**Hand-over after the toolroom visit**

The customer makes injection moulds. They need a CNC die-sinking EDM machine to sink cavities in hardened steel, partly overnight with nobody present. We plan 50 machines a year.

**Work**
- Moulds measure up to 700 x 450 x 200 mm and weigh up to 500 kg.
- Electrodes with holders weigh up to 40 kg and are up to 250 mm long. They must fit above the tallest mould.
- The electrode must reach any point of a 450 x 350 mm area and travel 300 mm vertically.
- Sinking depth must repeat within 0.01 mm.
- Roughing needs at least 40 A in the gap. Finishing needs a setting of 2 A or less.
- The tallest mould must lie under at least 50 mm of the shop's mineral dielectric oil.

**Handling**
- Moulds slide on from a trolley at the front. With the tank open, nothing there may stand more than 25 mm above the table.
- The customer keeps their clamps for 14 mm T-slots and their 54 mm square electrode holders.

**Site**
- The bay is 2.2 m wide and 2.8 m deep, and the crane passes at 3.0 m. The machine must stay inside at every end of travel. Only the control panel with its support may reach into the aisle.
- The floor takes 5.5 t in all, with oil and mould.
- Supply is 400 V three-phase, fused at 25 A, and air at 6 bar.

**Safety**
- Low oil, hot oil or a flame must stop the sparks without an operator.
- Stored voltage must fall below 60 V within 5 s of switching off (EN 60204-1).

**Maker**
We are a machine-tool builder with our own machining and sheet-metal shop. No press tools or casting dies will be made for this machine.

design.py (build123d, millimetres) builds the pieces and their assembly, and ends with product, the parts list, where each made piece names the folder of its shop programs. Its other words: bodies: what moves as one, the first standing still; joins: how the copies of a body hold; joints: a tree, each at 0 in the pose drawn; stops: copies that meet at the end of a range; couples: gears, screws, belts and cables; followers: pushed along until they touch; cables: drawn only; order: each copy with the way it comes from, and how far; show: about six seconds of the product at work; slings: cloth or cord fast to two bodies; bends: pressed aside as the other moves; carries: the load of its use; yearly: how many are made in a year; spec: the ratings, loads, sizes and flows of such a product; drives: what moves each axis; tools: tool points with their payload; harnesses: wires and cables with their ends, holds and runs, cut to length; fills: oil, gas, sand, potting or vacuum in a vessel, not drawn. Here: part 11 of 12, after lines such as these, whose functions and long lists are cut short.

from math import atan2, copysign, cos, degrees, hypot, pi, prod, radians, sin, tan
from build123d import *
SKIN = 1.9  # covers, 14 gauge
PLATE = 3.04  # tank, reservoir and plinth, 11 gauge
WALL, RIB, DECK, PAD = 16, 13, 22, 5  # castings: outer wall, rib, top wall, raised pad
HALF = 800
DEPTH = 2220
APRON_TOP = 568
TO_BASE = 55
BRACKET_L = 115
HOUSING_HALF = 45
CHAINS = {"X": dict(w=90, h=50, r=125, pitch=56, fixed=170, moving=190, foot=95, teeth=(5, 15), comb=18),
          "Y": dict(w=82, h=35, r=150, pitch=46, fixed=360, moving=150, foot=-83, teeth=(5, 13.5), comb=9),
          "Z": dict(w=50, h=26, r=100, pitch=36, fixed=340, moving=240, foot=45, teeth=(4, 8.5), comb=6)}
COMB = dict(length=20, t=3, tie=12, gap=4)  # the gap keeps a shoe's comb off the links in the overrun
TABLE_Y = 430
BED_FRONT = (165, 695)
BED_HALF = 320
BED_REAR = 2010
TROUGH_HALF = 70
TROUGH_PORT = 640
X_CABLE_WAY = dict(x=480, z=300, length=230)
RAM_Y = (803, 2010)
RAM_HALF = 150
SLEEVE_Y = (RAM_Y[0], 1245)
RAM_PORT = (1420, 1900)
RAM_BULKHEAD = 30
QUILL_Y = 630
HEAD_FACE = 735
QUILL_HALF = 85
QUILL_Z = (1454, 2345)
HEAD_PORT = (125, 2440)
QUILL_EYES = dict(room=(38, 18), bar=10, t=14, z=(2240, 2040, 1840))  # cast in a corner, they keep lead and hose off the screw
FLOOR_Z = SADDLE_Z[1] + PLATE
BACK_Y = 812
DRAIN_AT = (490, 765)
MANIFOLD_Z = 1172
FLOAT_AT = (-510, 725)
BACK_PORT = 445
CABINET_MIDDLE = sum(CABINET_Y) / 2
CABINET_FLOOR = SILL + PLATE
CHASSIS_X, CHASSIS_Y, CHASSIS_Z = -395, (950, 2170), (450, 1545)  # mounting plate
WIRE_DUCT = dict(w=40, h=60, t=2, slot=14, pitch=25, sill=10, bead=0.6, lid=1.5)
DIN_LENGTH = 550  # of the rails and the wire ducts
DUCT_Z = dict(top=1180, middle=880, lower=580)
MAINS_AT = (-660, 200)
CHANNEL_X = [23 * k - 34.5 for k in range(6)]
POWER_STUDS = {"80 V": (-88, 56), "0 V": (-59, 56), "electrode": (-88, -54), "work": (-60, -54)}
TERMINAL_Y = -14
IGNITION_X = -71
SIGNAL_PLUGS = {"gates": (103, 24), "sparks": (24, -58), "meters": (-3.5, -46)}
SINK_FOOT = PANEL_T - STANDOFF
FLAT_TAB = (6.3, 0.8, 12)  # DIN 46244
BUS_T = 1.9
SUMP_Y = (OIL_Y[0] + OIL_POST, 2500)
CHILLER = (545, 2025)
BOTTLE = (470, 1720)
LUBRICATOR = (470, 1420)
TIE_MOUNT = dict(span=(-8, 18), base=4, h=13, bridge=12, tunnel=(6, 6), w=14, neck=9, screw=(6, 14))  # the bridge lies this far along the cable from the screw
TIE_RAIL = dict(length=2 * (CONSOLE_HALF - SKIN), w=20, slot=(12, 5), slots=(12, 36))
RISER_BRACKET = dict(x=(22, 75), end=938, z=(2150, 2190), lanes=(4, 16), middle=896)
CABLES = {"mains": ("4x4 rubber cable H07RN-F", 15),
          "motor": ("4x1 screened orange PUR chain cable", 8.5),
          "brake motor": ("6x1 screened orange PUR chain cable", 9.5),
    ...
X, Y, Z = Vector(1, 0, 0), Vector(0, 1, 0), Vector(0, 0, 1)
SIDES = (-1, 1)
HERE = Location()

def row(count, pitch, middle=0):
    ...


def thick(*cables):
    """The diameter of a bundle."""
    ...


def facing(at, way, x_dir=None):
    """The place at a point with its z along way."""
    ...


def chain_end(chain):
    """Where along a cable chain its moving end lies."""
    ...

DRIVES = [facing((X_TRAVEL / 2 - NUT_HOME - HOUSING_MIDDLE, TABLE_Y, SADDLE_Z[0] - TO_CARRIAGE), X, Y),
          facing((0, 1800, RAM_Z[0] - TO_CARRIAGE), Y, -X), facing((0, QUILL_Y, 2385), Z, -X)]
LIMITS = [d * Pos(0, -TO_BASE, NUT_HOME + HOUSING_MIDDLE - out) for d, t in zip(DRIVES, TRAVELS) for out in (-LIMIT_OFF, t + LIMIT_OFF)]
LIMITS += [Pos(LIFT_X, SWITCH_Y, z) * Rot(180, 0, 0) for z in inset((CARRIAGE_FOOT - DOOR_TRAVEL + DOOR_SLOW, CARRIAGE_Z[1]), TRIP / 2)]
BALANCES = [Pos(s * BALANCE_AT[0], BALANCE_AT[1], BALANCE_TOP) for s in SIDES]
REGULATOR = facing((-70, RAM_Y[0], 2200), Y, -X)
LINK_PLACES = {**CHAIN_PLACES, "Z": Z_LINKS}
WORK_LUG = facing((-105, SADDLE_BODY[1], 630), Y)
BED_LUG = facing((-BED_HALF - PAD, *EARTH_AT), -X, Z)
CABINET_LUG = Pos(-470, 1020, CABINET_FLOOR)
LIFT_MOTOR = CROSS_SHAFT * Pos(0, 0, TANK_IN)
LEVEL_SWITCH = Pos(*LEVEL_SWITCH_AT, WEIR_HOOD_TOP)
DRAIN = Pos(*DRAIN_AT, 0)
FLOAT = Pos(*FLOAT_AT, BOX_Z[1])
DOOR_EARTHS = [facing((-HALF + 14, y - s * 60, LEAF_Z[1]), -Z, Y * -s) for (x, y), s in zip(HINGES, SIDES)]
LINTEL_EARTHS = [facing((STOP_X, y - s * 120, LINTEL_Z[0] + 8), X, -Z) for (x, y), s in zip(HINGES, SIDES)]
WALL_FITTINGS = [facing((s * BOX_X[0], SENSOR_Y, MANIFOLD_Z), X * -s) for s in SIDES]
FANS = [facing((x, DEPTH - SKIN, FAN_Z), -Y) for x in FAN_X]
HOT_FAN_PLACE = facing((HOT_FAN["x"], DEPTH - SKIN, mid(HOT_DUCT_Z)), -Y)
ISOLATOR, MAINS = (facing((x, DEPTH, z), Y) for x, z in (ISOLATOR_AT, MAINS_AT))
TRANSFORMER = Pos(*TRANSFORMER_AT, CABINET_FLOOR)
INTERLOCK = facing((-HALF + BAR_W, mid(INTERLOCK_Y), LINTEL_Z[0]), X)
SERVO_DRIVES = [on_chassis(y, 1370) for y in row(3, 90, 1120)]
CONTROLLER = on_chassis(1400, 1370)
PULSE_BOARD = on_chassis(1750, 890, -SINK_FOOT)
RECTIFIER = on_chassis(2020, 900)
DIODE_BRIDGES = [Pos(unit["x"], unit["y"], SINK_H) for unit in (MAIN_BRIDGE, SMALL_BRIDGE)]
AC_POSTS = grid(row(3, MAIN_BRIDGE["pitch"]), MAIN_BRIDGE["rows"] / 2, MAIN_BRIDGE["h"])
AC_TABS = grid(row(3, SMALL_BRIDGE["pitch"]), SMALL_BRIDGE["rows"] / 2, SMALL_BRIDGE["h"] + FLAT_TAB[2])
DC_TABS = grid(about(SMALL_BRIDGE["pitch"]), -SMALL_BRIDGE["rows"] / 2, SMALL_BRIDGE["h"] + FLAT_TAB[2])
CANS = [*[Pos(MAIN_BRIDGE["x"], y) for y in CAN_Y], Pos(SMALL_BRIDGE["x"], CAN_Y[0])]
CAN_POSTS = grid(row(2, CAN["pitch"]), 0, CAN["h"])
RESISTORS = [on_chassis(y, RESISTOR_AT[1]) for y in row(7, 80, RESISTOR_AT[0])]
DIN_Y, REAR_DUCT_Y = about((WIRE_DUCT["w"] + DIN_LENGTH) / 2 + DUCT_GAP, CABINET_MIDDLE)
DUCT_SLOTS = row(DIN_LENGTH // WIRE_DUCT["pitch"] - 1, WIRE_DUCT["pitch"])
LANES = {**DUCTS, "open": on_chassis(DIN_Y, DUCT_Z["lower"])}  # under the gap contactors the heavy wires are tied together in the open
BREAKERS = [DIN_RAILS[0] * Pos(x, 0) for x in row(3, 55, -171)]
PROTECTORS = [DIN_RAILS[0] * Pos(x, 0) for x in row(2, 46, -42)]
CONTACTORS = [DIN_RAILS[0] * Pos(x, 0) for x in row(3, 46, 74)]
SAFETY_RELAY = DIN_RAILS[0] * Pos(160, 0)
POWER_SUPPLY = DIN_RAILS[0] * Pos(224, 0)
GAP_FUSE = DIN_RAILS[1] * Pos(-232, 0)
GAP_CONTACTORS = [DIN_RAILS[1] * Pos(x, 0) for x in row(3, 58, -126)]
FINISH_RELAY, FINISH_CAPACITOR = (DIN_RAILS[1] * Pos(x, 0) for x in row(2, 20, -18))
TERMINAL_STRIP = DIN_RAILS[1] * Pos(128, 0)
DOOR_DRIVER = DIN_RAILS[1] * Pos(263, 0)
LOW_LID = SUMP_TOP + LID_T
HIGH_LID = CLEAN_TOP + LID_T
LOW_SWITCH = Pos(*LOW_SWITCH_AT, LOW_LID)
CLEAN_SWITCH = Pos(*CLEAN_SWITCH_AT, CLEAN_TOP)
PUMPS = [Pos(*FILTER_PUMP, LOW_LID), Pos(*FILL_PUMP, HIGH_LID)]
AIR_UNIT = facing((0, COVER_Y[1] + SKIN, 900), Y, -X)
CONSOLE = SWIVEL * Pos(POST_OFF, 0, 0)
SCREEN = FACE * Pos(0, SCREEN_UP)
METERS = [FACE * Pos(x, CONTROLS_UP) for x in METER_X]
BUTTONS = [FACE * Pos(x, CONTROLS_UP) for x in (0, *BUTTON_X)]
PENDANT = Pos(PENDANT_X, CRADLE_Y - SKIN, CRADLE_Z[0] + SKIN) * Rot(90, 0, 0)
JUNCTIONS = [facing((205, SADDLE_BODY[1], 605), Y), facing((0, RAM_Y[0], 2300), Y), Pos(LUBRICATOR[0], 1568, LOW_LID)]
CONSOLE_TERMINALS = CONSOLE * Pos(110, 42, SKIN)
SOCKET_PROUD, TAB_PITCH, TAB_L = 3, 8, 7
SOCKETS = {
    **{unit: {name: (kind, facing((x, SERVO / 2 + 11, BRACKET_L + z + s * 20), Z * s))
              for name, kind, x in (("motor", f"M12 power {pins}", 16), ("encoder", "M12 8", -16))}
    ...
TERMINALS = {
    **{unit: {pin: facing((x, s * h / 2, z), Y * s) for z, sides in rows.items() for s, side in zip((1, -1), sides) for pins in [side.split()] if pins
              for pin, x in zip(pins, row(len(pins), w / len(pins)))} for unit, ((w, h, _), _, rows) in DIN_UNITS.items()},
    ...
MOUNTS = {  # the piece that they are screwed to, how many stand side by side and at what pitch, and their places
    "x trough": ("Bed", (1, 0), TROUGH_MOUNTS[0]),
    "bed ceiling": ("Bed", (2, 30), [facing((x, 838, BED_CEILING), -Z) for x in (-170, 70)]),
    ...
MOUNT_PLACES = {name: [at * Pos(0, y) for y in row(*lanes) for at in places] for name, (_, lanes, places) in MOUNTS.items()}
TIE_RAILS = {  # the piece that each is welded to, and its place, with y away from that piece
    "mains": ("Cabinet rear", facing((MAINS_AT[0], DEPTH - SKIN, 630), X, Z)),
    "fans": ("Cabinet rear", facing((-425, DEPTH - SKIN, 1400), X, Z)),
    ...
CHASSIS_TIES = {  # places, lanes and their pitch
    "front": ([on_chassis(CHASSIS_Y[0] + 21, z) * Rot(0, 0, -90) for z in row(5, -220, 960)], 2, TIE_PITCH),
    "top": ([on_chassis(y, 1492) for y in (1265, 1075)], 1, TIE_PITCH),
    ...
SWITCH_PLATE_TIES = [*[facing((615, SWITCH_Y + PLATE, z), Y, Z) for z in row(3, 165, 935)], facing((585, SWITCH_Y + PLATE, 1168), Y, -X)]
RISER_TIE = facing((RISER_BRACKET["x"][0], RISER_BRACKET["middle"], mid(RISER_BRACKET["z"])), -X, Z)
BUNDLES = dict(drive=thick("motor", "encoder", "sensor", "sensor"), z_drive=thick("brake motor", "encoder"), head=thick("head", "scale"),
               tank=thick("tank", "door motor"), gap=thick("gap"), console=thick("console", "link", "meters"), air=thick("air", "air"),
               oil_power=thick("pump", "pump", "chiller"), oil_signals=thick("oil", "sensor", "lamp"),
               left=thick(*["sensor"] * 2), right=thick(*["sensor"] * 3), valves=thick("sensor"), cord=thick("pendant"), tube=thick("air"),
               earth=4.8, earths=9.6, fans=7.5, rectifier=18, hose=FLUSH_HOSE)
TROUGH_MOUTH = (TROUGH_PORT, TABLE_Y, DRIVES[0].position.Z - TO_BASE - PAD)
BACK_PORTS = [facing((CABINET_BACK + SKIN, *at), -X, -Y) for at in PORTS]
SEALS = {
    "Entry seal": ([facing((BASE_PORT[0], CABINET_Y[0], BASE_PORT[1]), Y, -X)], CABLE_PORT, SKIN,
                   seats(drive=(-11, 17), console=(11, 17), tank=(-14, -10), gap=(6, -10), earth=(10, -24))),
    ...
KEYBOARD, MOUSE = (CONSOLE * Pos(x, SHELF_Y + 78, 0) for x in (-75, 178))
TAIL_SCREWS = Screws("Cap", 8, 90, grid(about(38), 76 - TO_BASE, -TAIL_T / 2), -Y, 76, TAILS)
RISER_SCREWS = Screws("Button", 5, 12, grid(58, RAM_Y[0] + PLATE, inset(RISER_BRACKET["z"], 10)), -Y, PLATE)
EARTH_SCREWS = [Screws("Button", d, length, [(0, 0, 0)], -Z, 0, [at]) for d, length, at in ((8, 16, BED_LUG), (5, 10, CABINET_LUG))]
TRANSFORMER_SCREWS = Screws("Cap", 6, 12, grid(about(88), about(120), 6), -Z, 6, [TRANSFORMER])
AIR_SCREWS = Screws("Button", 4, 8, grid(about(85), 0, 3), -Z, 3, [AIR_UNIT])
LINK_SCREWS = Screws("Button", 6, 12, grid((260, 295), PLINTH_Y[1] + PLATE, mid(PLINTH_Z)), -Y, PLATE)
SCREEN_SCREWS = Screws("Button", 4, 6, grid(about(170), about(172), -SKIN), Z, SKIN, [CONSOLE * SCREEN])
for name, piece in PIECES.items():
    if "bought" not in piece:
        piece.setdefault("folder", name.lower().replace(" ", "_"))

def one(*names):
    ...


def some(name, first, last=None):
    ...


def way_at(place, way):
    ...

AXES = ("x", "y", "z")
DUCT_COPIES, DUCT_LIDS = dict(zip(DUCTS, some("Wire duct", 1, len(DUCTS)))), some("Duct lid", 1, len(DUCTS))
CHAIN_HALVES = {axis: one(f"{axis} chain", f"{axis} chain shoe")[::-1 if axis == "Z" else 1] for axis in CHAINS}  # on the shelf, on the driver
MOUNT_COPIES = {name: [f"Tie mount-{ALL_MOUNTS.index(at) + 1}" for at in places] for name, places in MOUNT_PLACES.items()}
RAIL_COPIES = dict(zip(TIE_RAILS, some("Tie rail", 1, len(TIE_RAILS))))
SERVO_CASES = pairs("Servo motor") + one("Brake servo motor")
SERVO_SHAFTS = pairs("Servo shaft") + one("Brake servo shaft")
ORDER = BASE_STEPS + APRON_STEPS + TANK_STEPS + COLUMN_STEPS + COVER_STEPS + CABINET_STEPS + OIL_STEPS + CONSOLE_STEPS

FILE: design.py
# The counterbalance pulls on 2 x 1144 mm2: 3.7 bar carry the bare quill's 840 N, 5.8 bar the quill with a 50 kg electrode.
# 2.4 N m on a lead of 5 at 90% give 2700 N; 2 N m through the bevel gears on Tr16 x 4 at 32% give 1000 N;
# 6 bar under a piston of 32 with a rod of 12 give 410 N.
MOTORS = [
    *[{"joint": f"{axis} axis", "by": [SERVO_CASES[k], SERVO_SHAFTS[k]], "rated": 2700, "peak": 8100, "speed": speed, "brake": axis == "z"}
      for k, (axis, speed) in enumerate(zip(AXES, (50, 50, 100)))],
    # the door's worm and screws lock themselves
    {"joint": "tank door", "by": one("Lift motor", "Lift motor shaft"), "rated": 1000, "peak": 2000, "speed": 20, "brake": True},
    {"joint": "drain", "by": one("Drain cylinder", "Drain piston"), "rated": 370, "peak": 410, "speed": 60, "brake": False},
    {"joint": "fill valve", "by": one("Fill valve", "Fill poppet"), "rated": 70, "peak": 70, "speed": 100, "brake": False},  # 1.5 bar on its seat: 47 N
    {"joint": "flush valve", "by": one("Flush valve", "Flush poppet"), "rated": 20, "peak": 20, "speed": 100, "brake": False},
]


# Wiring and air hoses
HARNESSES = []
# The lengths of the runs that hang free, harness by harness in the order of laying
CUT_LENGTHS = {
    "Mains cable": [1940, 315, 225],
    "Front door strap": [225],
    "Rear door strap": [225],
    "Interlock lead": [165, 410, 145],
    "Bus cord 3": [215],
    "Bus cord 2": [140],
    "Bus cord 1": [140],
    "Generator signals": [335, 200, 220],
    "X drive": [125, 95, 130, 390, 245, 335, 995, 150, 150, 95, 175, 235],
    "Tank cables": [140, 135, 320, 380, 190, 230, 150],
    "Work lead": [480, 390, 305],
    "Drain air": [305, 395, 415, 260, 250, 770, 77, 170, 69, 165],
    "Left tank sensors": [130, 725, 160, 155, 235, 140, 170],
    "Right tank sensors": [740, 85, 130, 85, 190, 130, 130, 150, 120, 155],
    "Y drive": [125, 95, 130, 225, 595, 205, 220, 95, 240, 235],
    "Z drive": [580, 395, 170, 455, 200, 315, 145, 305],
    "Head signals": [535, 355, 195, 170, 190, 315, 480, 215, 265],
    "Z limit lead 1": [280],
    "Z limit lead 2": [490],
    "Electrode lead": [545, 375, 107, 660, 485, 230, 1130],
    "Head air": [535, 335, 405, 300, 325, 135, 490, 220, 1135, 69, 77],
    "Balance air left": [415, 285, 230],
    "Balance air right": [460, 320, 230],
    "Oil power": [570, 340, 310, 245, 180, 185, 190, 375, 200, 280],
    "Oil signals": [585, 290, 360, 230, 240, 265, 270, 295, 175, 445, 215, 435, 170],
    "Oil leads": [310, 175, 135, 155, 185, 165, 365, 140, 415, 200, 125, 320, 200],
    "Lubricator lead": [175],
    "Console cables": [190, 160, 255, 330, 370, 1030, 385, 1265, 150, 140, 120, 135, 155],
    "Pendant cord": [165, 82, 245],
    "Keyboard lead": [220, 125],
    "Mouse lead": [365, 115],
}
COLOURS = {"PE": "green-yellow", "0V": "blue", "24V": "brown", "L1": "brown", "L2": "black", "L3": "grey", "U": "brown", "V": "black", "W": "grey"}
SIGNAL_COLOURS = ("black", "white", "green", "yellow", "grey", "pink", "red", "violet")
SENSOR_PINS, VALVE_PINS = "1 3 4", "4 3"  # IEC 60947-5-2: supply, 0 V, signal; and signal, 0 V
DEVICES = {name + str(n) * (len(places) > 1): (f"{piece}-{n}", at) for name, piece, places in (
    ("switch", "Main switch", [ISOLATOR]), ("breaker", "Breaker", BREAKERS), ("protector", "Motor protector", PROTECTORS),
    ("contactor", "Contactor", CONTACTORS), ("safety", "Safety relay", [SAFETY_RELAY]), ("supply", "Power supply", [POWER_SUPPLY]),
    ("fuse", "Gap fuse", [GAP_FUSE]), ("gap", "Gap contactor", GAP_CONTACTORS),
    ("relay", "Finishing relay", [FINISH_RELAY]), ("capacitor", "Finishing capacitor", [FINISH_CAPACITOR]), ("strip", "Terminal strip", [TERMINAL_STRIP]),
    ("driver", "Door driver", [DOOR_DRIVER]), ("transformer", "Transformer", [TRANSFORMER]), ("drive", "Servo drive", SERVO_DRIVES),
    ("cnc", "Controller", [CONTROLLER]), ("resistor", "Resistor", RESISTORS[:6]), ("resistor7", "Ignition resistor", RESISTORS[6:]),
    ("fan", "Fan", FANS), ("fan3", "Resistor fan", [HOT_FAN_PLACE]), ("interlock", "Door interlock", [INTERLOCK]),
    ("servo", "Servo motor", DRIVES[:2]), ("servo3", "Brake servo motor", DRIVES[2:]), ("limit", "Limit switch", LIMITS),
    ("reader", "Scale reader", [HERE]), ("lamp", "Work lamp", [HERE]), ("box", "Junction box", JUNCTIONS), ("door", "Lift motor", [LIFT_MOTOR]),
    ("float", "Float switch", [FLOAT]), ("level", "Level switch", [LEVEL_SWITCH, CLEAN_SWITCH]), ("low", "Low level switch", [LOW_SWITCH]),
    ("flame", "Flame sensor", WALL_FITTINGS[1:]), ("pump1", "Filter pump", PUMPS[:1]), ("pump2", "Fill pump", PUMPS[1:]),
    ("chiller", "Chiller", [Pos(*CHILLER, HIGH_LID)]), ("bottle", "Extinguisher", [Pos(*BOTTLE, LOW_LID)]),
    ("lubricator", "Lubricator", [Pos(*LUBRICATOR, LOW_LID)]), ("air", "Air unit", [AIR_UNIT]), ("regulator", "Balance regulator", [REGULATOR]),
    ("balance", "Balance cylinder", BALANCES), ("cylinder", "Drain cylinder", [DRAIN]), ("block", "Console terminals", [CONSOLE_TERMINALS]),
    ("screen", "Screen", [CONSOLE * SCREEN]), ("stop", "Stop button", [CONSOLE * BUTTONS[0]]),
    ("button", "Push button", [CONSOLE * at for at in BUTTONS[1:]]), ("meter", "Meter", [CONSOLE * at for at in METERS]),
    ("keyboard", "Keyboard", [KEYBOARD]), ("mouse", "Mouse", [MOUSE]), ("pendant", "Pendant", [CONSOLE * PENDANT]),
) for n, at in enumerate(places, 1)}


def in_turn(steps):
    return [name for step in steps for name in (in_turn(step["steps"]) if "group" in step else step["put"])]


# A harness is laid while its way lies open. Ends and holds on what comes later wait, coiled, for the next of these steps
TURNS = {name: k for k, name in enumerate(in_turn(ORDER))}
CABINET_IN, CONSOLE_IN = TRANSFORMER_SCREWS.all[-1], SCREEN_SCREWS.all[-1]
WIRING_STEPS = sorted([*[screws[-1] for screws in TAIL_SCREWS.copies], "@tank", "Float switch-1", RISER_SCREWS.all[-1], AIR_SCREWS.all[-1], CABINET_IN,
                       LINK_SCREWS.all[-1], CONSOLE_IN, *[copy for name, (places, *_) in SEALS.items() for copy in some(name, 1, len(places))]], key=TURNS.get)


def xyz(v, digits=2):
    return [round(c, digits) for c in Vector(v)]


def spot(place, *at):
    return (place * Pos(*at)).position


def seen_from(place, point):
    return (place.inverse() * Pos(point)).position


def off_plate(y, z, out):
    return Vector(CHASSIS_X - out, y, z)


def end(tag, on, by, place, **more):
    return {"tag": tag, "on": on, "by": by, "at": xyz(place.position), "out": xyz(way_at(place, Z), 4), "row": xyz(way_at(place, X), 4), **more}


def plug(device, socket=None, leaves=None):
    """The plug for a socket of a device, or for its only one; an angled one with the way in which the cable leaves it."""
    copy, place = DEVICES[device]
    table = SOCKETS[copy.rsplit("-", 1)[0]]
    by, at = table[socket or next(iter(table))]
    marks = {"pluggable": {"keyed": "coding keys"}, "M12": {"keyed": "numbered sleeves"}, "RJ45": {"keyed": "numbered sleeves"}, "spade": {"pitch": TAB_PITCH}}
    more = {"exit": xyz(leaves), "row": xyz(way_at(place * at, Z).cross(leaves))} if leaves else {}
    return end("_".join([device, *(socket or "").split()]), copy, by, place * at, **marks.get(by.split()[0], {}), **more)

def clamps(device, pins, tag=None):
    """Ferrules in some terminals of a device."""
    copy, place = DEVICES[device]
    mouths = {pin: place * TERMINALS[copy.rsplit("-", 1)[0]][pin] for pin in pins.split()}
    first, middle = pins.split()[0], sum((at.position for at in mouths.values()), Vector()) / len(mouths)
    return end(tag or f"{device}_{first}", copy, "ferrule", mouths[first], at=xyz(middle), pins={pin: xyz(at.position) for pin, at in mouths.items()})


def lug(tag, on, d, place, out, **more):
    """A ring lug under the screw or nut at a place."""
    return end(tag, on, f"ring M{d}", place, out=xyz(out, 4), row=xyz(way_at(place, Z), 4), **more)


def on_board(ref, **more):
    return {"tag": ref, "board": "Pulse board-1", "ref": ref, **more}


def stripped(at, along):
    return {"tag": "jacket", "by": "strip", "at": xyz(at), "along": xyz(along, 4)}


def fork(at, along):
    return {"at": xyz(at), "along": xyz(Vector(along).normalized(), 4)}


def across_of(bundle):
    return BUNDLES.get(bundle) or thick(*bundle.split("+"))


def tie(copy, place, bundle):
    """A tie round a bundle that lies along x on the face z = 0 of a place."""
    return {"tie": copy, **fork(spot(place, 0, 0, across_of(bundle) / 2 + 0.3), way_at(place, X))}


def on_mounts(name, bundle, lane=0):
    held = [tie(copy, at * Pos(TIE_MOUNT["bridge"], 0, TIE_MOUNT["h"]), bundle) for copy, at in zip(MOUNT_COPIES[name], MOUNT_PLACES[name])]
    return held[lane * len(MOUNTS[name][2]):][:len(MOUNTS[name][2])]


def on_rail(name, bundle, *slots, side=0):
    """At some slots of a rail, on its free edge or on one of its sides."""
    face = facing((0, TIE_RAIL["w"] - 4, side * PLATE / 2), Z * side) if side else facing((0, TIE_RAIL["w"], 0), Y)
    return [tie(RAIL_COPIES[name], TIE_RAILS[name][1] * Pos(row(*TIE_RAIL["slots"])[k], 0) * face, bundle) for k in slots]


def on_plate(name, bundle, lane=0):
    places, lanes, pitch = CHASSIS_TIES[name]
    return [tie("Chassis-1", at * Pos(0, row(lanes, pitch)[lane]), bundle) for at in places]


def in_seal(name, seat, n=1):
    places, _, t, held = SEALS[name]
    return {"by": f"{name}-{n}", **fork(spot(places[n - 1], *held[seat][:2], (t + 3) / 2), way_at(places[n - 1], Z))}


def at_head_port(x, y):
    """A breakout just inside the cabinet."""
    return fork(spot(BACK_PORTS[2], x, y, 25), X)


class Harness:
    """Cables and wires that are laid together after a step of the order."""

    def __init__(self, name, after):
        self.name, self.after, self.lengths = name, after, iter(CUT_LENGTHS.get(name, ()))
        self.ends, self.holds, self.leads, self.runs, self.wires, self.cables = {}, {}, {}, [], [], []
        HARNESSES.append(self)

    def key(self, station):
        if "tag" in station:
            self.ends[station["tag"]] = {word: value for word, value in station.items() if word != "tag"}
            return station["tag"]
        kind = "tie" if "tie" in station else "grip" if "by" in station else "fork"
        key = next((key for key, hold in self.holds.items() if hold == station), f"{kind}{len(self.holds) + 1}")
        self.holds[key] = station
        return key

    def straight(self, a, b):
        """The length between two holds that lie in line; 0 for any others."""
        if a not in self.holds or b not in self.holds:
            return 0
        span = Vector(self.holds[b]["at"]) - Vector(self.holds[a]["at"])
        return round(span.length + 1) * all(span.cross(Vector(self.holds[key]["along"])).length < 3 for key in (a, b))

    def way(self, first, *steps, length=0, duct=None, **kind):
        """A run by ends, holds and the points where the fitter leads it. Dressed wires, and those in a duct, are as long as their way."""
        if duct == "open":
            duct, kind = None, {"dressed": True, "cover": "ties"}
        via, points = [self.key(first)], []
        for step in steps:
            if not isinstance(step, dict):
                points.append(xyz(step, 1))
                continue
            a, b = via[-1], self.key(step)
            if not (length or duct or "dressed" in kind):
                points = [*self.leads.get(a, []), *points, *self.leads.get(b, [])]
                via += [(0 if points else self.straight(a, b)) or next(self.lengths, 0), *points, b]
            else:
                via += [length, *points, b]
            points = []
        self.runs.append({"via": via, **({"in": DUCT_COPIES[duct]} if duct else {}), **kind})

    def chain(self, axis, bundle, tooth):
        """Loose through a cable chain, and tied at both of its ends, which it gives back."""
        chain, place, (fixed, moving) = CHAINS[axis], LINK_PLACES[axis], CHAIN_HALVES[axis]
        y, (first, last) = row(*chain["teeth"])[tooth], (COMB["tie"] + COMB["gap"] * ("shoe" in copy) for copy in (fixed, moving))
        ties = [tie(fixed, place * Pos(-first, y, -chain["comb"]), bundle),
                tie(moving, place * facing((chain_end(chain)[0] - last, y, 2 * chain["r"] + chain["comb"]), -Z), bundle)]
        if axis == "X":
            ties[1] = {**on_mounts("x driver", bundle, tooth - 2)[0], "along": ties[0]["along"]}
        a, b = (seen_from(place, hold["at"]) for hold in ties)
        self.way(*ties, length=round(2 * chain["fixed"] - a.X - b.X + pi * (b.Z - a.Z) / 2), chain=True, **{"in": f"{axis} chain-1"})
        self.leads |= {self.key(hold): [xyz(Vector(hold["at"]) - Vector(hold["along"]) * COMB["length"], 1)] for hold in ties}
        return ties

    def cable(self, kind, a, b, nets="", amps=0.1, a_pins="", b_pins=""):
        """Its cores take the pins in turn, unless these are named; amps are for all cores, or for each."""
        nets, spare = nets.split(), iter(SIGNAL_COLOURS)
        pins = [named.split() or list(station.get("pins") or map(str, range(1, len(nets) + 1))) for station, named in ((a, a_pins), (b, b_pins))]
        fixed = [COLOURS.get(net.split("_")[0]) for net in nets]
        colours = [colour or next(c for c in spare if c not in fixed) for colour in fixed]
        loads = amps if isinstance(amps, tuple) else [amps * (net != "PE") for net in nets]
        cores = {"cores": [list(core) for core in zip(nets, *pins, colours, loads)]} if nets else {}
        self.cables.append({"kind": CABLES[kind][0], "d": CABLES[kind][1], "from": self.key(a), "to": self.key(b), **cores})

    def terminal(self, name):
        return name

    def wire(self, net, size, amps, *terminals):
        """From each terminal to the next."""
        self.wires += [[net, self.terminal(a), self.terminal(b), size, amps] for a, b in zip(terminals, terminals[1:])]

    def listed(self):
        def timed(key, station):
            turn = TURNS.get(station.get("on") or station.get("tie") or station.get("by"), 0)
            waits = turn > TURNS[self.after] and key != "chuck"  # the chuck plate is held under the quill while it is connected
            return {**station, "after": next(step for step in WIRING_STEPS if TURNS[step] >= turn)} if waits else station

        ends, holds = ({key: timed(key, station) for key, station in stations.items()} for stations in (self.ends, self.holds))
        return {"name": self.name, "after": self.after, "ends": ends, "holds": holds, "runs": self.runs, "wires": self.wires, "cables": self.cables}


def duct_before(station):
    """The duct that a terminal or plug on the plate faces, and its nearest slot."""
    ahead = {name: seen_from(at, station["at"]) for name, at in LANES.items() if name != "upright"}
    name = min((name for name, at in ahead.items() if at.Y * station["out"][2] < 0 and abs(at.X) < DIN_LENGTH / 2 + 15), key=lambda n: abs(ahead[n].Y))
    return name, min(DUCT_SLOTS, key=lambda x: abs(x - ahead[name].X))


class Loom(Harness):
    """Single wires on the plate. Each leaves its terminal, passes the nearest slot of a duct, and lies in the ducts at the loom's own place."""

    def __init__(self, name, after, side, height, reach=WIRE_DUCT["pitch"]):
        super().__init__(name, after)
        self.side, self.height, self.reach, self.forks, self.groups, self.loose = side, height, reach, {}, {}, {}

    def in_duct(self, duct, x):
        self.forks.setdefault(duct, set()).add(round(x, 1))
        return fork(spot(LANES[duct], round(x, 1), self.side, self.height), way_at(LANES[duct], X))

    def leg(self, duct, *steps, **kind):
        """From an end through a slot, and on towards the upright duct."""
        last, joint_x, half = seen_from(LANES[duct], steps[-1]), seen_from(LANES[duct], LANES["upright"].position).X, WIRE_DUCT["w"] / 2
        x, z = min(DUCT_SLOTS, key=lambda x: abs(x - last.X)), min(max((last.Z + self.height) / 2, 2 * WIRE_DUCT["sill"]), WIRE_DUCT["h"] - 12)
        slot = spot(LANES[duct], x, copysign(min(2 * half, (abs(last.Y) + half) / 2), last.Y), z), spot(LANES[duct], x, self.side, self.height)
        self.way(*steps, *slot, self.in_duct(duct, x + copysign(self.reach, joint_x - x)), dressed=True, **kind)

    def mouth(self, duct, side):
        """Just inside an open end of a duct."""
        return self.in_duct(duct, side * (DIN_LENGTH / 2 - 10))

    def terminal(self, name):
        device, pin = name.split(".")
        if device in self.ends:
            return name
        if " " in device:
            station = plug(*device.split())
        else:
            group = self.groups.setdefault((device, *duct_before(clamps(device, pin)), device.startswith("gap") and pin.endswith("b")), {})
            group[pin] = True
            station = clamps(device, " ".join(group))
        self.loose[station["tag"]] = station
        return f"{station['tag']}.{pin}"

    def close(self):
        """Lays the legs, and the bundles in the ducts. These are tied where they climb, and where they end."""
        for station in self.loose.values():
            self.leg(duct_before(station)[0], station, Vector(station["at"]) + Vector(station["out"]) * 30)
        branches = {duct: seen_from(LANES[duct], LANES["upright"].position).X - self.side for duct in self.forks}
        for duct, x in branches.items():
            level = seen_from(LANES["upright"], LANES[duct].position).X + self.side
            self.way(self.in_duct(duct, min(self.forks[duct], key=lambda other: abs(other - x))), spot(LANES[duct], x, self.side, self.height),
                     self.in_duct("upright", level + (self.reach if level < -DIN_LENGTH / 2 else -self.reach)),
                     **{"duct": duct} if all(abs(other - x) > 200 for other in self.forks[duct]) else {"dressed": True})
        for duct, xs in self.forks.items():
            xs = sorted(xs, key=lambda x: abs(x - branches.get(duct, DIN_LENGTH)))
            for a, b in zip(xs, xs[1:]):
                loose = duct == "upright" or a == xs[0] or abs(a - b) > 150  # between breakouts that stand close, the legs hold the bundle
                self.way(self.in_duct(duct, a), self.in_duct(duct, b), **{"duct": duct} if loose else {"dressed": True},
                         **{"cover": "ties"} if duct in ("upright", "open") else {})
        for key in (key for key in self.holds if key.startswith("fork")):
            runs = [run for run in self.runs if key in run["via"]]
            if len(runs) == 2 and not any("cover" in run for run in runs):
                runs[0]["cover"] = "ties"


def cordset(name, after, kind, steps, *cores, **pins):
    """One cable or hose from end to end."""
    h = Harness(name, after)
    h.way(*steps)
    h.cable(kind, steps[0], steps[-1], *cores, **pins)


def wire_power():
    """Mains, 3 x 400 V 16 A, fused with 25 A at most, go by the gland and the main switch to three breakers. Breaker 1 and contactor 1 feed the 6 kVA
    transformer, whose secondaries have their fuses on it: 200 V 8 A for the amplifiers, and 58 and 180 V for the two bridges. Breaker 2 feeds the
    chiller and, each by a protector and a contactor, the two pumps. Breaker 3 feeds the 24 V supply."""
    gland, cord = {"by": "Mains gland-1", **fork(spot(MAINS, 0, 0, 10), Y)}, CABLES["mains"][1] / 2
    wall = {"tag": "wall", "by": "open", "at": [HALF, SUMP_Y[1] + 150, cord], "out": xyz(-X)}
    cordset("Mains cable", CABINET_IN, "mains", [wall, (MAINS_AT[0] + 150, SUMP_Y[1] + 150, cord), (MAINS_AT[0], SUMP_Y[1], cord), gland,
                                                 *on_rail("mains", "mains", 1, 10), clamps("switch", "1 3 5 PE")], "L1 L2 L3 PE", 16)

    loom = Loom("Power loom", "Terminal strip-1", -4, 15)
    loom.way(clamps("switch", "2 4 6 PEb", "switch"), spot(ISOLATOR, 0, -105, -32), off_plate(DEPTH - 50, DUCT_Z["top"] - 20, 60), loom.mouth("rear", -1),
             dressed=True, cover="spiral")
    for tag, pins in (("primary", "U V W PE"), ("winding", "1 2 3 1b 2b 3b 1c 2c 3c")):
        winding = clamps("transformer", pins, tag)
        loom.leg("lower", winding, (*winding["at"][:2], 505), off_plate(winding["at"][1], 505, 44), cover="spiral")
    for k, phase in enumerate(("L1", "L2", "L3")):
        top, foot, level, motor = 2 * k + 1, 2 * k + 2, "abc"[k], "UVW"[k]
        loom.wire(f"{phase}_0", "6 mm2 black", 15, f"switch.{foot}", *[f"breaker{n}.{top}" for n in (1, 2, 3)])
        loom.wire(f"{phase}_1", "2.5 mm2 black", 8.7, f"breaker1.{foot}", f"contactor1.{top}")
        loom.wire(f"{motor}_PRIMARY", "2.5 mm2 black", 8.7, f"contactor1.{foot}", f"primary.{motor}")
        loom.wire(f"{phase}_2", "2.5 mm2 black", 5.4, f"breaker2.{foot}", f"protector1.{top}", f"protector2.{top}", f"strip.5{level}")
        for n, amps in ((1, 1.9), (2, 1.5)):
            loom.wire(f"{phase}_PUMP{n}", "1.5 mm2 black", amps, f"protector{n}.{foot}", f"contactor{n + 1}.{top}")
            loom.wire(f"{motor}_PUMP{n}", "1.5 mm2 black", amps, f"contactor{n + 1}.{foot}", f"strip.{2 * n - 1}{level}")
        loom.wire(f"{phase}_3", "2.5 mm2 black", 0.9, f"breaker3.{foot}", f"supply.{phase}")
        for n, way in enumerate(("", "b", "c"), 1):
            loom.wire(f"{phase}_200", "1.5 mm2 black", 2.7, f"winding.{k + 1}{way}", f"drive{n} supply.{k + 1}")
        loom.wire("PE", "2.5 mm2 green-yellow", 0, f"strip.6{level}", f"drive{k + 1} supply.4")
    for size, a, b in ((4, "switch.PEb", "strip.2d"), (2.5, "strip.2c", "primary.PE"), (2.5, "strip.4d", "supply.PE")):
        loom.wire("PE", f"{size} mm2 green-yellow", 0, a, b)
    loom.close()

    h = Harness("Rectifier supply", CABINET_IN)
    (low, high), bridges = on_plate("rectifier", "rectifier"), [RECTIFIER * at for at in DIODE_BRIDGES]
    posts, tabs = ({str(n): xyz(spot(unit, *at)) for n, at in enumerate(row_of, 1)} for unit, row_of in zip(bridges, (AC_POSTS, AC_TABS)))
    split = fork(spot(bridges[0], -75, 110, 38), -Y)
    for tag, pins in (("v180", "4 5 6"), ("v58", "7 8 9")):
        winding = clamps("transformer", pins, tag)
        h.way(winding, (*winding["at"][:2], 535), fork((-590, 2050, 535), Y), dressed=True, cover="sleeve")
    h.way(fork((-590, 2050, 535), Y), (-590, low["at"][1], 535), (*low["at"][:2], 535), low, high, (*high["at"][:2], 1010),
          spot(bridges[0], -83, 110, 38) + Y * 20, split, dressed=True, cover="sleeve")
    h.way(split, spot(bridges[0], 0, 110, 38), lug("main", "Main bridge-1", 6, bridges[0] * Pos(AC_POSTS[1]), Z, pins=posts), dressed=True)
    h.way(split, spot(bridges[1], -20, 115, 75), spot(bridges[1], 0, 10, 75),
          end("small", "Ignition bridge-1", f"spade {FLAT_TAB[0]}", bridges[1] * Pos(AC_TABS[1]), pins=tabs), dressed=True, cover="twisted")
    for n, phase in enumerate(("L1", "L2", "L3"), 1):
        h.wire(f"{phase}_180", "1.5 mm2 black", 1.6, f"v180.{n + 3}", f"small.{n}")
        h.wire(f"{phase}_58", "16 mm2 black flex", 41, f"v58.{n + 6}", f"main.{n}")


def wire_earths():
    """The strip's feet earth the plate. The seats of all lugs are masked and bare."""
    h, size = Harness("Earth bonds", EARTH_SCREWS[0].all[-1]), "6 mm2 green-yellow flex"
    held, port = on_plate("strip", "earths")[2], in_seal("Entry seal", "earth")
    low = on_rail("earths", "earths", 3)[0]
    h.way(clamps("strip", "17C 17D", "strip"), held, (*held["at"][:2], low["at"][2]), low, dressed=True)
    h.way(low, *[(low["at"][0], CABINET_LUG.position.Y, z) for z in (low["at"][2], CABINET_FLOOR + 5)], lug("floor", "Cabinet floor-1", 5, CABINET_LUG, X),
          dressed=True)
    h.way(low, Vector(low["at"]) - Y * 30, Vector(port["at"]) + Y * 50, port, Vector(port["at"]) - Y * 35, BED_LUG.position + (-30, -70, 0),
          lug("bed", "Bed-1", 8, BED_LUG, -Y), dressed=True)
    h.wire("PE", size, 0, "strip.17C", "bed.1")
    h.wire("PE", size, 0, "strip.17D", "floor.1")
    for door, on_door, on_lintel in zip(("Front door", "Rear door"), DOOR_EARTHS, LINTEL_EARTHS):
        h = Harness(f"{door} strap", "Hinge screw-4")
        h.way(lug("door", f"{door}-1", 4, on_door * Pos(0, 0, SKIN), way_at(on_door, -X)), spot(on_door, -35, 0, 70) + X * 10,
              lug("lintel", "Lintel stop-1", 4, on_lintel * Pos(0, 0, SKIN), -Z))
        h.wire("PE", "4 mm2 green-yellow flex", 0, "door.1", "lintel.1")


def wire_control():
    """24 V, earthed at the strip. The supply's channels: 1 controller, 4 A; 2 its outputs, 6 A; 3 resistor fan, 6 A; 4 cabinet fans, 2 A; 5 tank door,
    6 A; 6 console, 3 A; 7 sensors and coils, 3 A; 8 amplifiers and brake, 3 A. Each output of the controller limits itself to 2 A.
    On the strip, small letters are the upper side and capitals the lower. Terminals 1, 3, 5 and 24 lead a, b and c through; 2, 4, 6, 17 and 25 are earth;
    the others lead a through, and have b bridged to channel 7 and c to 0 V. Level d is earth on all.
    The safety relay's two channels run through both stop buttons and the door interlock, the first from the flame sensor; it drops the three contactors
    and the tank door, and is reset through their break contacts. The weir's level switch and thermostat and the resistors' thermal switches feed the coils
    of the gap contactors, of which 2 and 3 lock each other out."""
    loom, live, back = Loom("Control loom", "Terminal strip-1", -8, 46), "0.75 mm2 blue", "0.75 mm2 white"
    loom.wire("0V", "4 mm2 white", 16, "supply.0V", "strip.16c")
    loom.wire("0V>PE", "4 mm2 green-yellow", 0, "supply.0Vb", "strip.16d")
    loom.wire("PE", "0.75 mm2 green-yellow", 0, "strip.8d", "cnc supply.3")
    for net, colour, a, b in (("24V_5", "blue", "supply.5", "safety.23"), ("24V_DOOR", "blue", "safety.24", "driver.24V"),
                              ("0V", "white", "strip.30c", "driver.0V")):
        loom.wire(net, f"1.5 mm2 {colour}", 5, a, b)
    for net, amps, terminals in (
            ("24V_1", 2.5, "supply.1, cnc supply.1"), ("24V_2", 4.5, "supply.2, cnc outputs.1"), ("24V_6", 1.5, "supply.6, strip.18a"),
            ("24V_7", 2, "supply.7, strip.16b"), ("24V_7", 0.1, "strip.18b, safety.A1"), ("24V_7", 0.7, "strip.19b, safety.13"),
            ("24V_8", 2, "supply.8, drive3 logic.1, drive2 logic.1, drive1 logic.1"),
            ("NO_FLAME", 0.05, "strip.30a, cnc inputs.8, strip.19a"), ("SAFE", 0.7, "safety.14, contactor1.A1, cnc pumps.1"),
            ("PUMP1", 0.2, "cnc pumps.2, contactor2.A1"), ("PUMP2", 0.2, "cnc pumps.3, contactor3.A1"),
            ("RESET_1", 0.05, "cnc outputs.11, contactor1.21"), ("RESET_2", 0.05, "contactor1.22, contactor2.22"),
            ("RESET_3", 0.05, "contactor2.21, contactor3.21"), ("RESET_4", 0.05, "contactor3.22, safety.S34"),
            ("ROUGH", 0.3, "cnc gap.2, gap1.A1"), ("PLUS", 0.3, "cnc gap.3, gap3.21"), ("PLUS_COIL", 0.3, "gap3.22, gap2.A1"),
            ("MINUS", 0.3, "cnc gap.4, gap2.21"), ("MINUS_COIL", 0.3, "gap2.22, gap3.A1"), ("FINISH", 0.05, "cnc gap.5, relay.A1"),
            ("RAISE", 0.01, "cnc outputs.9, driver.UP"), ("LOWER", 0.01, "cnc outputs.10, driver.DOWN")):
        loom.wire(net, live, amps, *terminals.split(", "))
    for n, (amps, terminals) in enumerate(((2.5, "cnc supply.2"), (0.1, "safety.A2"), (2, "drive3 logic.2, drive2 logic.2, drive1 logic.2"),
                                           (0.7, "contactor3.A2, contactor2.A2, contactor1.A2"), (0.7, "gap1.A2, gap2.A2, gap3.A2, relay.A2")), 7):
        loom.wire("0V", back, amps, f"strip.{n}c", *terminals.split(", "))
    for k, (net, amps) in enumerate((("LAMP", 0.15), ("CHUCK", 0.1), ("DRAIN", 0.1), *OIL_OUTPUTS.items())):
        loom.wire(net, live, amps, f"cnc outputs.{k + 2}", f"strip.{k + 7}a")
    for pin, (net, n) in enumerate((("LOW", 14), ("CLEAN", 15), ("START", 22), ("HOLD", 23), ("EMPTY", 26), ("DOOR_DOWN", 27), ("DOOR_UP", 28)), 1):
        loom.wire(net, live, 0.01, f"strip.{n}a", f"cnc inputs.{pin}")
    series = ["strip.29a", *[f"resistor{n}.T{side}" for n in range(7, 0, -1) for side in (1, 2)], "cnc gap.1"]
    for k, (a, b) in enumerate(zip(series[::2], series[1::2])):
        loom.wire(f"COOL_{k}" if k else "LEVEL", f"{live} silicone", 0.7, a, b)
    loom.close()

    loom = Loom("Interlock lead", CABINET_IN, -13, 32)
    lead, nets = plug("interlock"), "24V_7 0V STOP1_C STOP2_C STOP1_D STOP2_D"
    jacket = stripped(off_plate(DIN_Y - DIN_LENGTH / 2 - 15, DUCT_Z["top"] + loom.side, loom.height), Y)
    loom.way(lead, *on_rail("lintel", "interlock", 0, 6, 11), *on_rail("front", "interlock", 1, 9), jacket)
    loom.way(jacket, loom.mouth("top", 1), dressed=True)
    loom.cable("interlock", lead, jacket, nets, 0.05)
    for n, (net, to) in enumerate(zip(nets.split(), ("strip.20b", "strip.20c", "strip.20a", "strip.21a", "safety.S12", "safety.S22")), 1):
        loom.wire(net, f"0.34 mm2 {loom.cables[0]['cores'][n - 1][3]}", 0.05, f"jacket.{n}", to)
    loom.close()

    loom = Loom("Fan wires", CABINET_IN, 11, 49)
    low, middle, high = on_rail("fans", "fans", 0, 5, 10)
    loom.way(loom.mouth("rear", -1), (*low["at"][:2], DUCT_Z["top"] - 12), low, middle, high, dressed=True, cover="sleeve")
    for n, hold, size, amps, channel in ((1, high, 0.75, 0.5, 4), (2, high, 0.75, 0.5, 4), (3, low, 1, 4.2, 3)):
        tabs = plug(f"fan{n}")
        loom.way(hold, Vector(hold["at"]) + Z * 25, (*tabs["at"][:2], hold["at"][2] + 25), tabs, dressed=True, cover="twisted")
        loom.wire(f"24V_{channel}", f"{size} mm2 blue", amps, f"supply.{channel}", f"fan{n}.1")
        loom.wire("0V", f"{size} mm2 white", amps, f"strip.{n + 12}c", f"fan{n}.2")
    loom.close()

    for n, source in ((3, "cnc"), (2, "drive3"), (1, "drive2")):
        cordset(f"Bus cord {n}", "Terminal strip-1", "patch", [plug(source, "bus out"), plug(f"drive{n}", "bus in")])


def wire_generator():
    """80 V by the plus bar, the fuse, gap contactor 1 and the blocking diodes, and 250 V by the ignition resistor, to the board's electrode stud; gap
    contactor 2 (3 crosses the leads for a negative electrode); electrode lead, chuck plate; work, table, saddle, work lead; the contactor's other pole, work
    stud, shunts, and six branches of resistor and transistor to the minus bar. Each branch adds (80 - 25) / 6.8 = 8.1 A to the 1.5 A of the ignition, 50 A
    in all. For finishing, gap contactor 1 opens and leaves the 1.5 A; the relay lays the finishing capacitor across the gap, 0.15 mJ a spark. The bleeders
    bring the supplies under 60 V in 2.3 and 3.2 s, inside the 5 s of EN 60204-1. The controller switches the branches, and reads the two spark detectors,
    through optocouplers."""
    loom, board_y, foot = Loom("Generator loom", "Terminal strip-1", 4, 34, 2 * WIRE_DUCT["pitch"]), PULSE_BOARD.position.Y, DUCT_Z["lower"] + 70

    def down_from(x, y, height):
        """Off the board, over its parts and down the plate."""
        return spot(PULSE_BOARD, x, y - 35, height + SINK_FOOT), off_plate(board_y - x, foot, height)

    plus, minus, electrode, work = POWER_STUDS.values()
    loom.leg("lower", on_board("X1", by="ring M5", out=xyz(Y)), spot(PULSE_BOARD, -148, plus[1], 12), off_plate(board_y + 148, foot, 32))
    loom.leg("lower", on_board("X2", by="ring M5", out=xyz(-Z)), spot(PULSE_BOARD, minus[0], minus[1] - 65, 42), *down_from(*work, 50))
    for ref, at in (("X3", electrode), ("X4", work)):
        loom.leg("lower", on_board(ref, by="ring M5", out=xyz(-Z)), *down_from(*at, 32)[1:])
    loom.leg("lower", on_board("X5"), spot(PULSE_BOARD, IGNITION_X - 3, TERMINAL_Y - 28, 32), *down_from(-110, -60, 46), cover="twisted")
    for n, x in enumerate(CHANNEL_X, 1):
        loom.leg("lower", on_board(f"X{n}1"), *down_from(x, TERMINAL_Y, 38), cover="twisted")
    loom.leg("lower", on_board("J3"), spot(PULSE_BOARD, *SIGNAL_PLUGS["meters"], 38), *down_from(*SIGNAL_PLUGS["meters"], 50)[1:], cover="twisted")
    bridge = RECTIFIER * DIODE_BRIDGES[1]
    for pole, post, tab in zip(("minus", "plus"), CAN_POSTS, DC_TABS):
        main, small = (RECTIFIER * CANS[k] * Pos(Vector(post) + Z * under) for k, under in ((1, BUS_T + FLAT_TAB[1]), (2, FLAT_TAB[1])))
        loom.leg("lower", lug(pole, f"{pole.title()} bar-1", 6, main, -Z), spot(main, 0, -55, 2), spot(main, 0, -62, -70))
        ring_lug = lug(f"ignition_{pole}", "Ignition capacitor-1", 6, small, -Z)
        loom.leg("lower", ring_lug, spot(small, 0, -60, 1), spot(small, 0, -110, -66))
        loom.way(ring_lug, spot(small, 0, -35, 1), spot(small, 0, -35, 42), spot(bridge, tab[0], tab[1], 110),
                 end(f"bridge_{pole}", "Ignition bridge-1", f"spade {FLAT_TAB[0]}", bridge * Pos(tab)), dressed=True)
    for net, colour, a, b in (("+80V_RAW", "red", "plus.1", "fuse.2"), ("+80V_FUSED", "red", "fuse.1", "gap1.1"), ("+80V", "red", "gap1.2", "X1.1"),
                              ("GND", "black", "minus.1", "X2.1"), ("ELECTRODE", "red", "X3.1", "gap2.1"), ("WORK", "black", "X4.1", "gap2.3"),
                              ("ELECTRODE", "red", "gap2.1b", "gap3.1"), ("WORK", "black", "gap2.3b", "gap3.3")):
        loom.wire(net, f"16 mm2 {colour} silicone", 50, a, b)
    for n in range(1, len(CHANNEL_X) + 1):
        for pin, net in enumerate(("BUS", f"DRAIN{n}"), 1):
            loom.wire(net, f"2.5 mm2 {('black', 'grey')[pin - 1]} silicone", 8.1, f"X{n}1.{pin}", f"resistor{n}.{pin}")
    for net, colour, terminals in (("+250V", "red", "bridge_plus.1 ignition_plus.1 resistor7.1"), ("ELECTRODE", "red", "resistor7.2 X5.1"),
                                   ("GND", "black", "bridge_minus.1 ignition_minus.1 X5.2")):
        loom.wire(net, f"1.5 mm2 {colour} silicone", 1.7, *terminals.split())
    for net, a, b in (("ELECTRODE", "gap3.1b", "relay.11"), ("FINISHING", "relay.14", "capacitor.1"), ("WORK", "capacitor.2", "gap3.3b")):
        loom.wire(net, "2.5 mm2 black silicone", 1.5, a, b)
    for pin, (net, level) in enumerate(zip(METER_NETS.split(), "abc"), 1):
        loom.wire(net, f"AWG22 {SIGNAL_COLOURS[pin - 1]} 600 V", 0.01, f"J3.{pin}", f"strip.24{level}")
    loom.close()

    h, (crossed, straight) = Harness("Polarity jumpers", "Terminal strip-1"), (clamps(f"gap{n}", "2 4", f"gap{n}") for n in (3, 2))
    h.way(crossed, *[Vector(poles["at"]) - Z * 70 for poles in (crossed, straight)], straight, dressed=True, cover="ties")
    h.wire("CHUCK_LEAD", "16 mm2 red flex", 50, "gap3.4", "gap2.2")
    h.wire("TABLE_LEAD", "16 mm2 black flex", 50, "gap3.2", "gap2.4")

    h, source = Harness("Generator signals", DUCT_LIDS[-1]), plug("cnc", "generator")
    upper, lower = on_plate("board", "gates+sparks")[0], on_plate("board", "sparks")[1]
    h.way(source, off_plate(CABINET_MIDDLE + 30, DUCT_Z["top"] + 40, 72), off_plate(1610, DUCT_Z["top"] - 30, 72), upper, cover="ties")
    h.way(upper, spot(PULSE_BOARD, *SIGNAL_PLUGS["gates"], 55) + Z * 30, on_board("J1"))
    h.way(upper, lower, spot(PULSE_BOARD, 90, -70, 55), on_board("J2"))
    h.cable("gates", source, on_board("J1"), " ".join(f"PULSE{n + 1}" for n in range(len(CHANNEL_X))) + " COMMON", 0.01)
    h.cable("sparks", source, on_board("J2"), "E9 C9 E8 C8", 0.01, a_pins="8 9 10 11")


def sensor_cable(h, a, b, net, amps=0.02, a_pins=SENSOR_PINS):
    h.cable("sensor", a, b, f"24V_7 0V {net}", amps, a_pins, SENSOR_PINS)


def servo_cables(h, n):
    """Motor and encoder of an axis; the screens are clamped in the plugs. Gives the ends at the amplifier, and those at the motor."""
    axis, (sources, motors) = AXES[n - 1].upper(), ([plug(f"{device}{n}", socket) for socket in ("motor", "encoder")] for device in ("drive", "servo"))
    brake = axis == "Z"
    h.cable("brake motor" if brake else "motor", sources[0], motors[0], f"U_{axis} V_{axis} W_{axis} PE" + " BRAKE BRAKE_RETURN" * brake,
            (4.2,) * 3 + (0, 0.5, 0.5))
    h.cable("encoder", sources[1], motors[1], " ".join(f"{net}_{axis}" for net in SERIAL_NETS))
    return sources, motors


def feed_drive(n, after, *way):
    """The X or Y drive: motor, encoder and both limit switches go to its amplifier."""
    axis = AXES[n - 1]
    h, limits = Harness(f"{axis.upper()} drive", after), plug(f"drive{n}", "limits")
    (sources, motors), (near_switch, far_switch) = servo_cables(h, n), (plug(f"limit{2 * n - k}") for k in (1, 0))
    gather = fork(spot(SERVO_DRIVES[n - 1], -10, 215, 85), Z)
    for source in (*sources, limits):
        h.way(source, gather)
    h.way(gather, *way, cover="ties")
    for motor in motors:
        h.way(way[-1], motor)
    last = on_mounts(f"{axis} trough", "sensor+sensor")[-1]
    h.way(far_switch, *on_mounts(f"{axis} trough", "sensor")[:-1], last, way[-1])
    h.way(near_switch, spot(DRIVES[n - 1], TROUGH_HALF - 10, 12 - TO_BASE, BRACKET_L / 2), last)
    for k, switch in enumerate((near_switch, far_switch)):
        h.cable("sensor", limits, switch, f"24V_8 0V LIMIT{k + 1}_{axis.upper()}", 0.02, " ".join(str(3 * k + pin) for pin in (1, 2, 3)), SENSOR_PINS)


def into_x_chain(port, tied):
    """From the cabinet's front through the bed's window, and back under the fill hose into the chain."""
    y = tied["at"][1]
    return port, (-BED_HALF, y + 115, 275), (75 - BED_HALF, y + 60, 232), tied


def wire_base():
    x, z = X_CABLE_WAY["x"], X_CABLE_WAY["z"]
    feed_drive(1, MOUNT_COPIES["x trough"][-1], off_plate(995, 1655, 45), *on_plate("front", "drive", 1), in_seal("Entry seal", "drive"),
               (-BED_HALF, 850, 335), *on_mounts("bed ceiling", "drive", 0), (BED_HALF - 40, 845, 350), (x - 50, 790, 340), (x, BED_FRONT[1], z),
               (x, TABLE_Y + 50, z - 15), (TROUGH_PORT - 60, TABLE_Y, z - 15), fork(TROUGH_MOUTH, Z))

    laid = MOUNT_COPIES["x driver"][-1]
    h = Harness("Tank cables", laid)
    (fixed, moving), held = h.chain("X", "tank", 4), on_plate("strip", "tank")[0]
    signals, driver = clamps("strip", "26A 27A 28A 29A 30A 28C 28B 28D"), clamps("driver", "M1 M2 5V GND A B")
    h.way(driver, held)
    h.way(signals, held, *into_x_chain(in_seal("Entry seal", "tank"), fixed))
    h.way(moving, (20, 690, APRON_TOP + 10), plug("box1", "trunk"))
    h.way(moving, (10, 700, APRON_TOP + 20), *on_mounts("saddle", "door motor", 2), *on_mounts("saddle right", "door motor"), plug("door"))
    h.cable("tank", signals, plug("box1", "trunk"), "EMPTY DOOR_DOWN DOOR_UP LEVEL NO_FLAME 0V 24V_7 PE", (0.02,) * 3 + (0.7, 0.05, 0.1, 0.9, 0),
            b_pins="1 2 3 4 6 9 11 12")
    h.cable("door motor", driver, plug("door"), "M1_DOOR M2_DOOR 5V_DOOR GND_DOOR A_DOOR B_DOOR", (5, 5) + (0.02,) * 4)

    h = Harness("Work lead", laid)
    (fixed, moving), source, jacket = h.chain("X", "gap", 2), clamps("gap2", "4b", "gap"), stripped(off_plate(1270, 490, 50), -Z)
    saddle = lug("saddle", "Saddle-1", 8, WORK_LUG, X)
    h.way(source, *[off_plate(y, DUCT_Z["lower"], 46) for y in (1385, 1270)], jacket, dressed=True)
    h.way(jacket, *into_x_chain(in_seal("Entry seal", "gap"), fixed))
    h.way(moving, (35, 700, APRON_TOP), (0, 645, 620), saddle)
    h.wire("TABLE_LEAD", "16 mm2 black flex", 50, "gap.4b", "jacket.1")
    h.cable("gap", jacket, saddle, "TABLE_LEAD", 50)

    h = Harness("Drain air", laid)
    fixed, moving = h.chain("X", "air", 3)
    port, top = in_seal("Air line grommet", "drain"), in_seal("Line seal right", "air", 2)
    h.way(port, on_mounts("column rear", "air", 0)[0], (-BED_HALF, BED_REAR + 30, 470), *on_mounts("bed left", "air"), (-BED_HALF - 10, 860, 330),
          (20 - BED_HALF, 825, 255), (65 - BED_HALF, 775, 235), fixed, cover="ties")
    h.way(moving, (30, 705, APRON_TOP + 10), *on_mounts("saddle", "air", 1), *up_the_duct("right", "air"))
    for socket in ("drain open", "drain shut"):
        h.way(plug("air", socket), port)
        h.way(top, (BACK_PORT + 10, 720, top["at"][2] - 5), plug("cylinder", socket))
        h.cable("air", plug("air", socket), plug("cylinder", socket))


def up_the_duct(hand, seat):
    """Through the tank's double back from one seal to the other."""
    low, top, y = in_seal(f"Line seal {hand}", seat), in_seal(f"Line seal {hand}", seat, 2), BACK_Y + {"hose": 56, "air": 42}.get(seat, 28)
    return low, (low["at"][0], y, low["at"][2]), (top["at"][0], y, FLOOR_Z + 120), (top["at"][0], y, top["at"][2]), top

def wire_tank():
    """The tank's door goes down only while the float switch finds the tank empty, and the fill valve opens only with the door up and the drain shut."""
    h = Harness("Left tank sensors", "@tank")
    way = [*on_mounts("saddle", "left", 0), *on_mounts("saddle left", "left"), *up_the_duct("left", "left")]
    ports, switches = [plug("box1", f"port {n}", -X) for n in (1, 4)], [plug("float"), plug("level1", leaves=X)]
    h.way(*way, cover="ties")
    h.way(way[-1], (FLOAT_AT[0] + 30, FLOAT_AT[1] + 15, MANIFOLD_Z - 12), switches[0])
    h.way(way[-1], *on_rail("weir", "sensor", 2), (-465, 690, 1050), switches[1])  # a loop for the weir's travel
    for port, switch, net, amps in zip(ports, switches, ("EMPTY", "LEVEL"), (0.02, 0.7)):
        h.way(port, way[0])
        sensor_cable(h, port, switch, net, amps)

    h = Harness("Right tank sensors", "@tank")
    way = [*up_the_duct("right", "right"), fork((BACK_PORT + 3, 735, MANIFOLD_Z + 24), -Y)]
    ties = [tie("Switch plate-1", at, "sensor") for at in SWITCH_PLATE_TIES[:-1]]
    top, switches = tie("Switch plate-1", SWITCH_PLATE_TIES[-1], "sensor+sensor"), [plug("limit7"), plug("limit8"), plug("flame")]
    h.way(*way, cover="ties")
    h.way(switches[0], spot(LIMITS[6], 38, -22, -10), *ties, top, (DRAIN_AT[0], 675, MANIFOLD_Z + 20), way[-1])
    h.way(switches[1], spot(LIMITS[7], 35, -28, 0), top)
    h.way(switches[2], way[-1])
    for n, leaves, switch, net in zip((2, 3, 6), (Z, X, X), switches, ("DOOR_DOWN", "DOOR_UP", "NO_FLAME")):
        port = plug("box1", f"port {n}", leaves)
        h.way(port, way[0])
        sensor_cable(h, port, switch, net)


def over_the_ram(h, bundle, tooth, lane):
    """Through the Y chain and the ram to the riser behind the head. Gives the first and the last hold."""
    (fixed, moving), lanes = h.chain("Y", bundle, tooth), row(*RISER_BRACKET["lanes"])
    riser, (y, z) = tie("Riser bracket-1", RISER_TIE * Pos(0, lanes[lane]), bundle), (RAM_PORT[0] + lanes[lane], RAM_PORT[1] + lanes[lane])
    h.way(moving, (-RAM_HALF, y, z), (-55, SLEEVE_Y[1] + 60, z + 20), (-65, SLEEVE_Y[1] - RAM_BULKHEAD, z + 35), *on_mounts("ram", bundle, 3 - lane), riser)
    return fixed, riser


def to_hanger(k, bundle, lane):
    """Through a port of the head to the tie bar on a balance hanger."""
    held = on_mounts("hangers", bundle, lane)[k]
    x = (held["at"][0] + SIDES[k] * HEAD_PORT[0]) / 2
    return (x, RAM_Y[0] + 30, HEAD_PORT[1] - 15), (x, HEAD_FACE + 15, HEAD_PORT[1] - 5), held


def down_the_quill(lane):
    """Over its top edge, past the nut and through the eyes."""
    x, wall = row(2, 11, QUILL_HALF - WALL - QUILL_EYES["room"][0] / 2 - 2)[lane], QUILL_Y - QUILL_HALF + WALL
    past_nut = [(HOUSING_HALF + 7 + 9 * lane, wall + 12, z) for z in (QUILL_Z[1] + 15, QUILL_Z[1] - 65)]
    return (70, wall - 35, QUILL_Z[1] + 45), *past_nut, *[(x, wall + QUILL_EYES["room"][1] / 2, z) for z in QUILL_EYES["z"]]
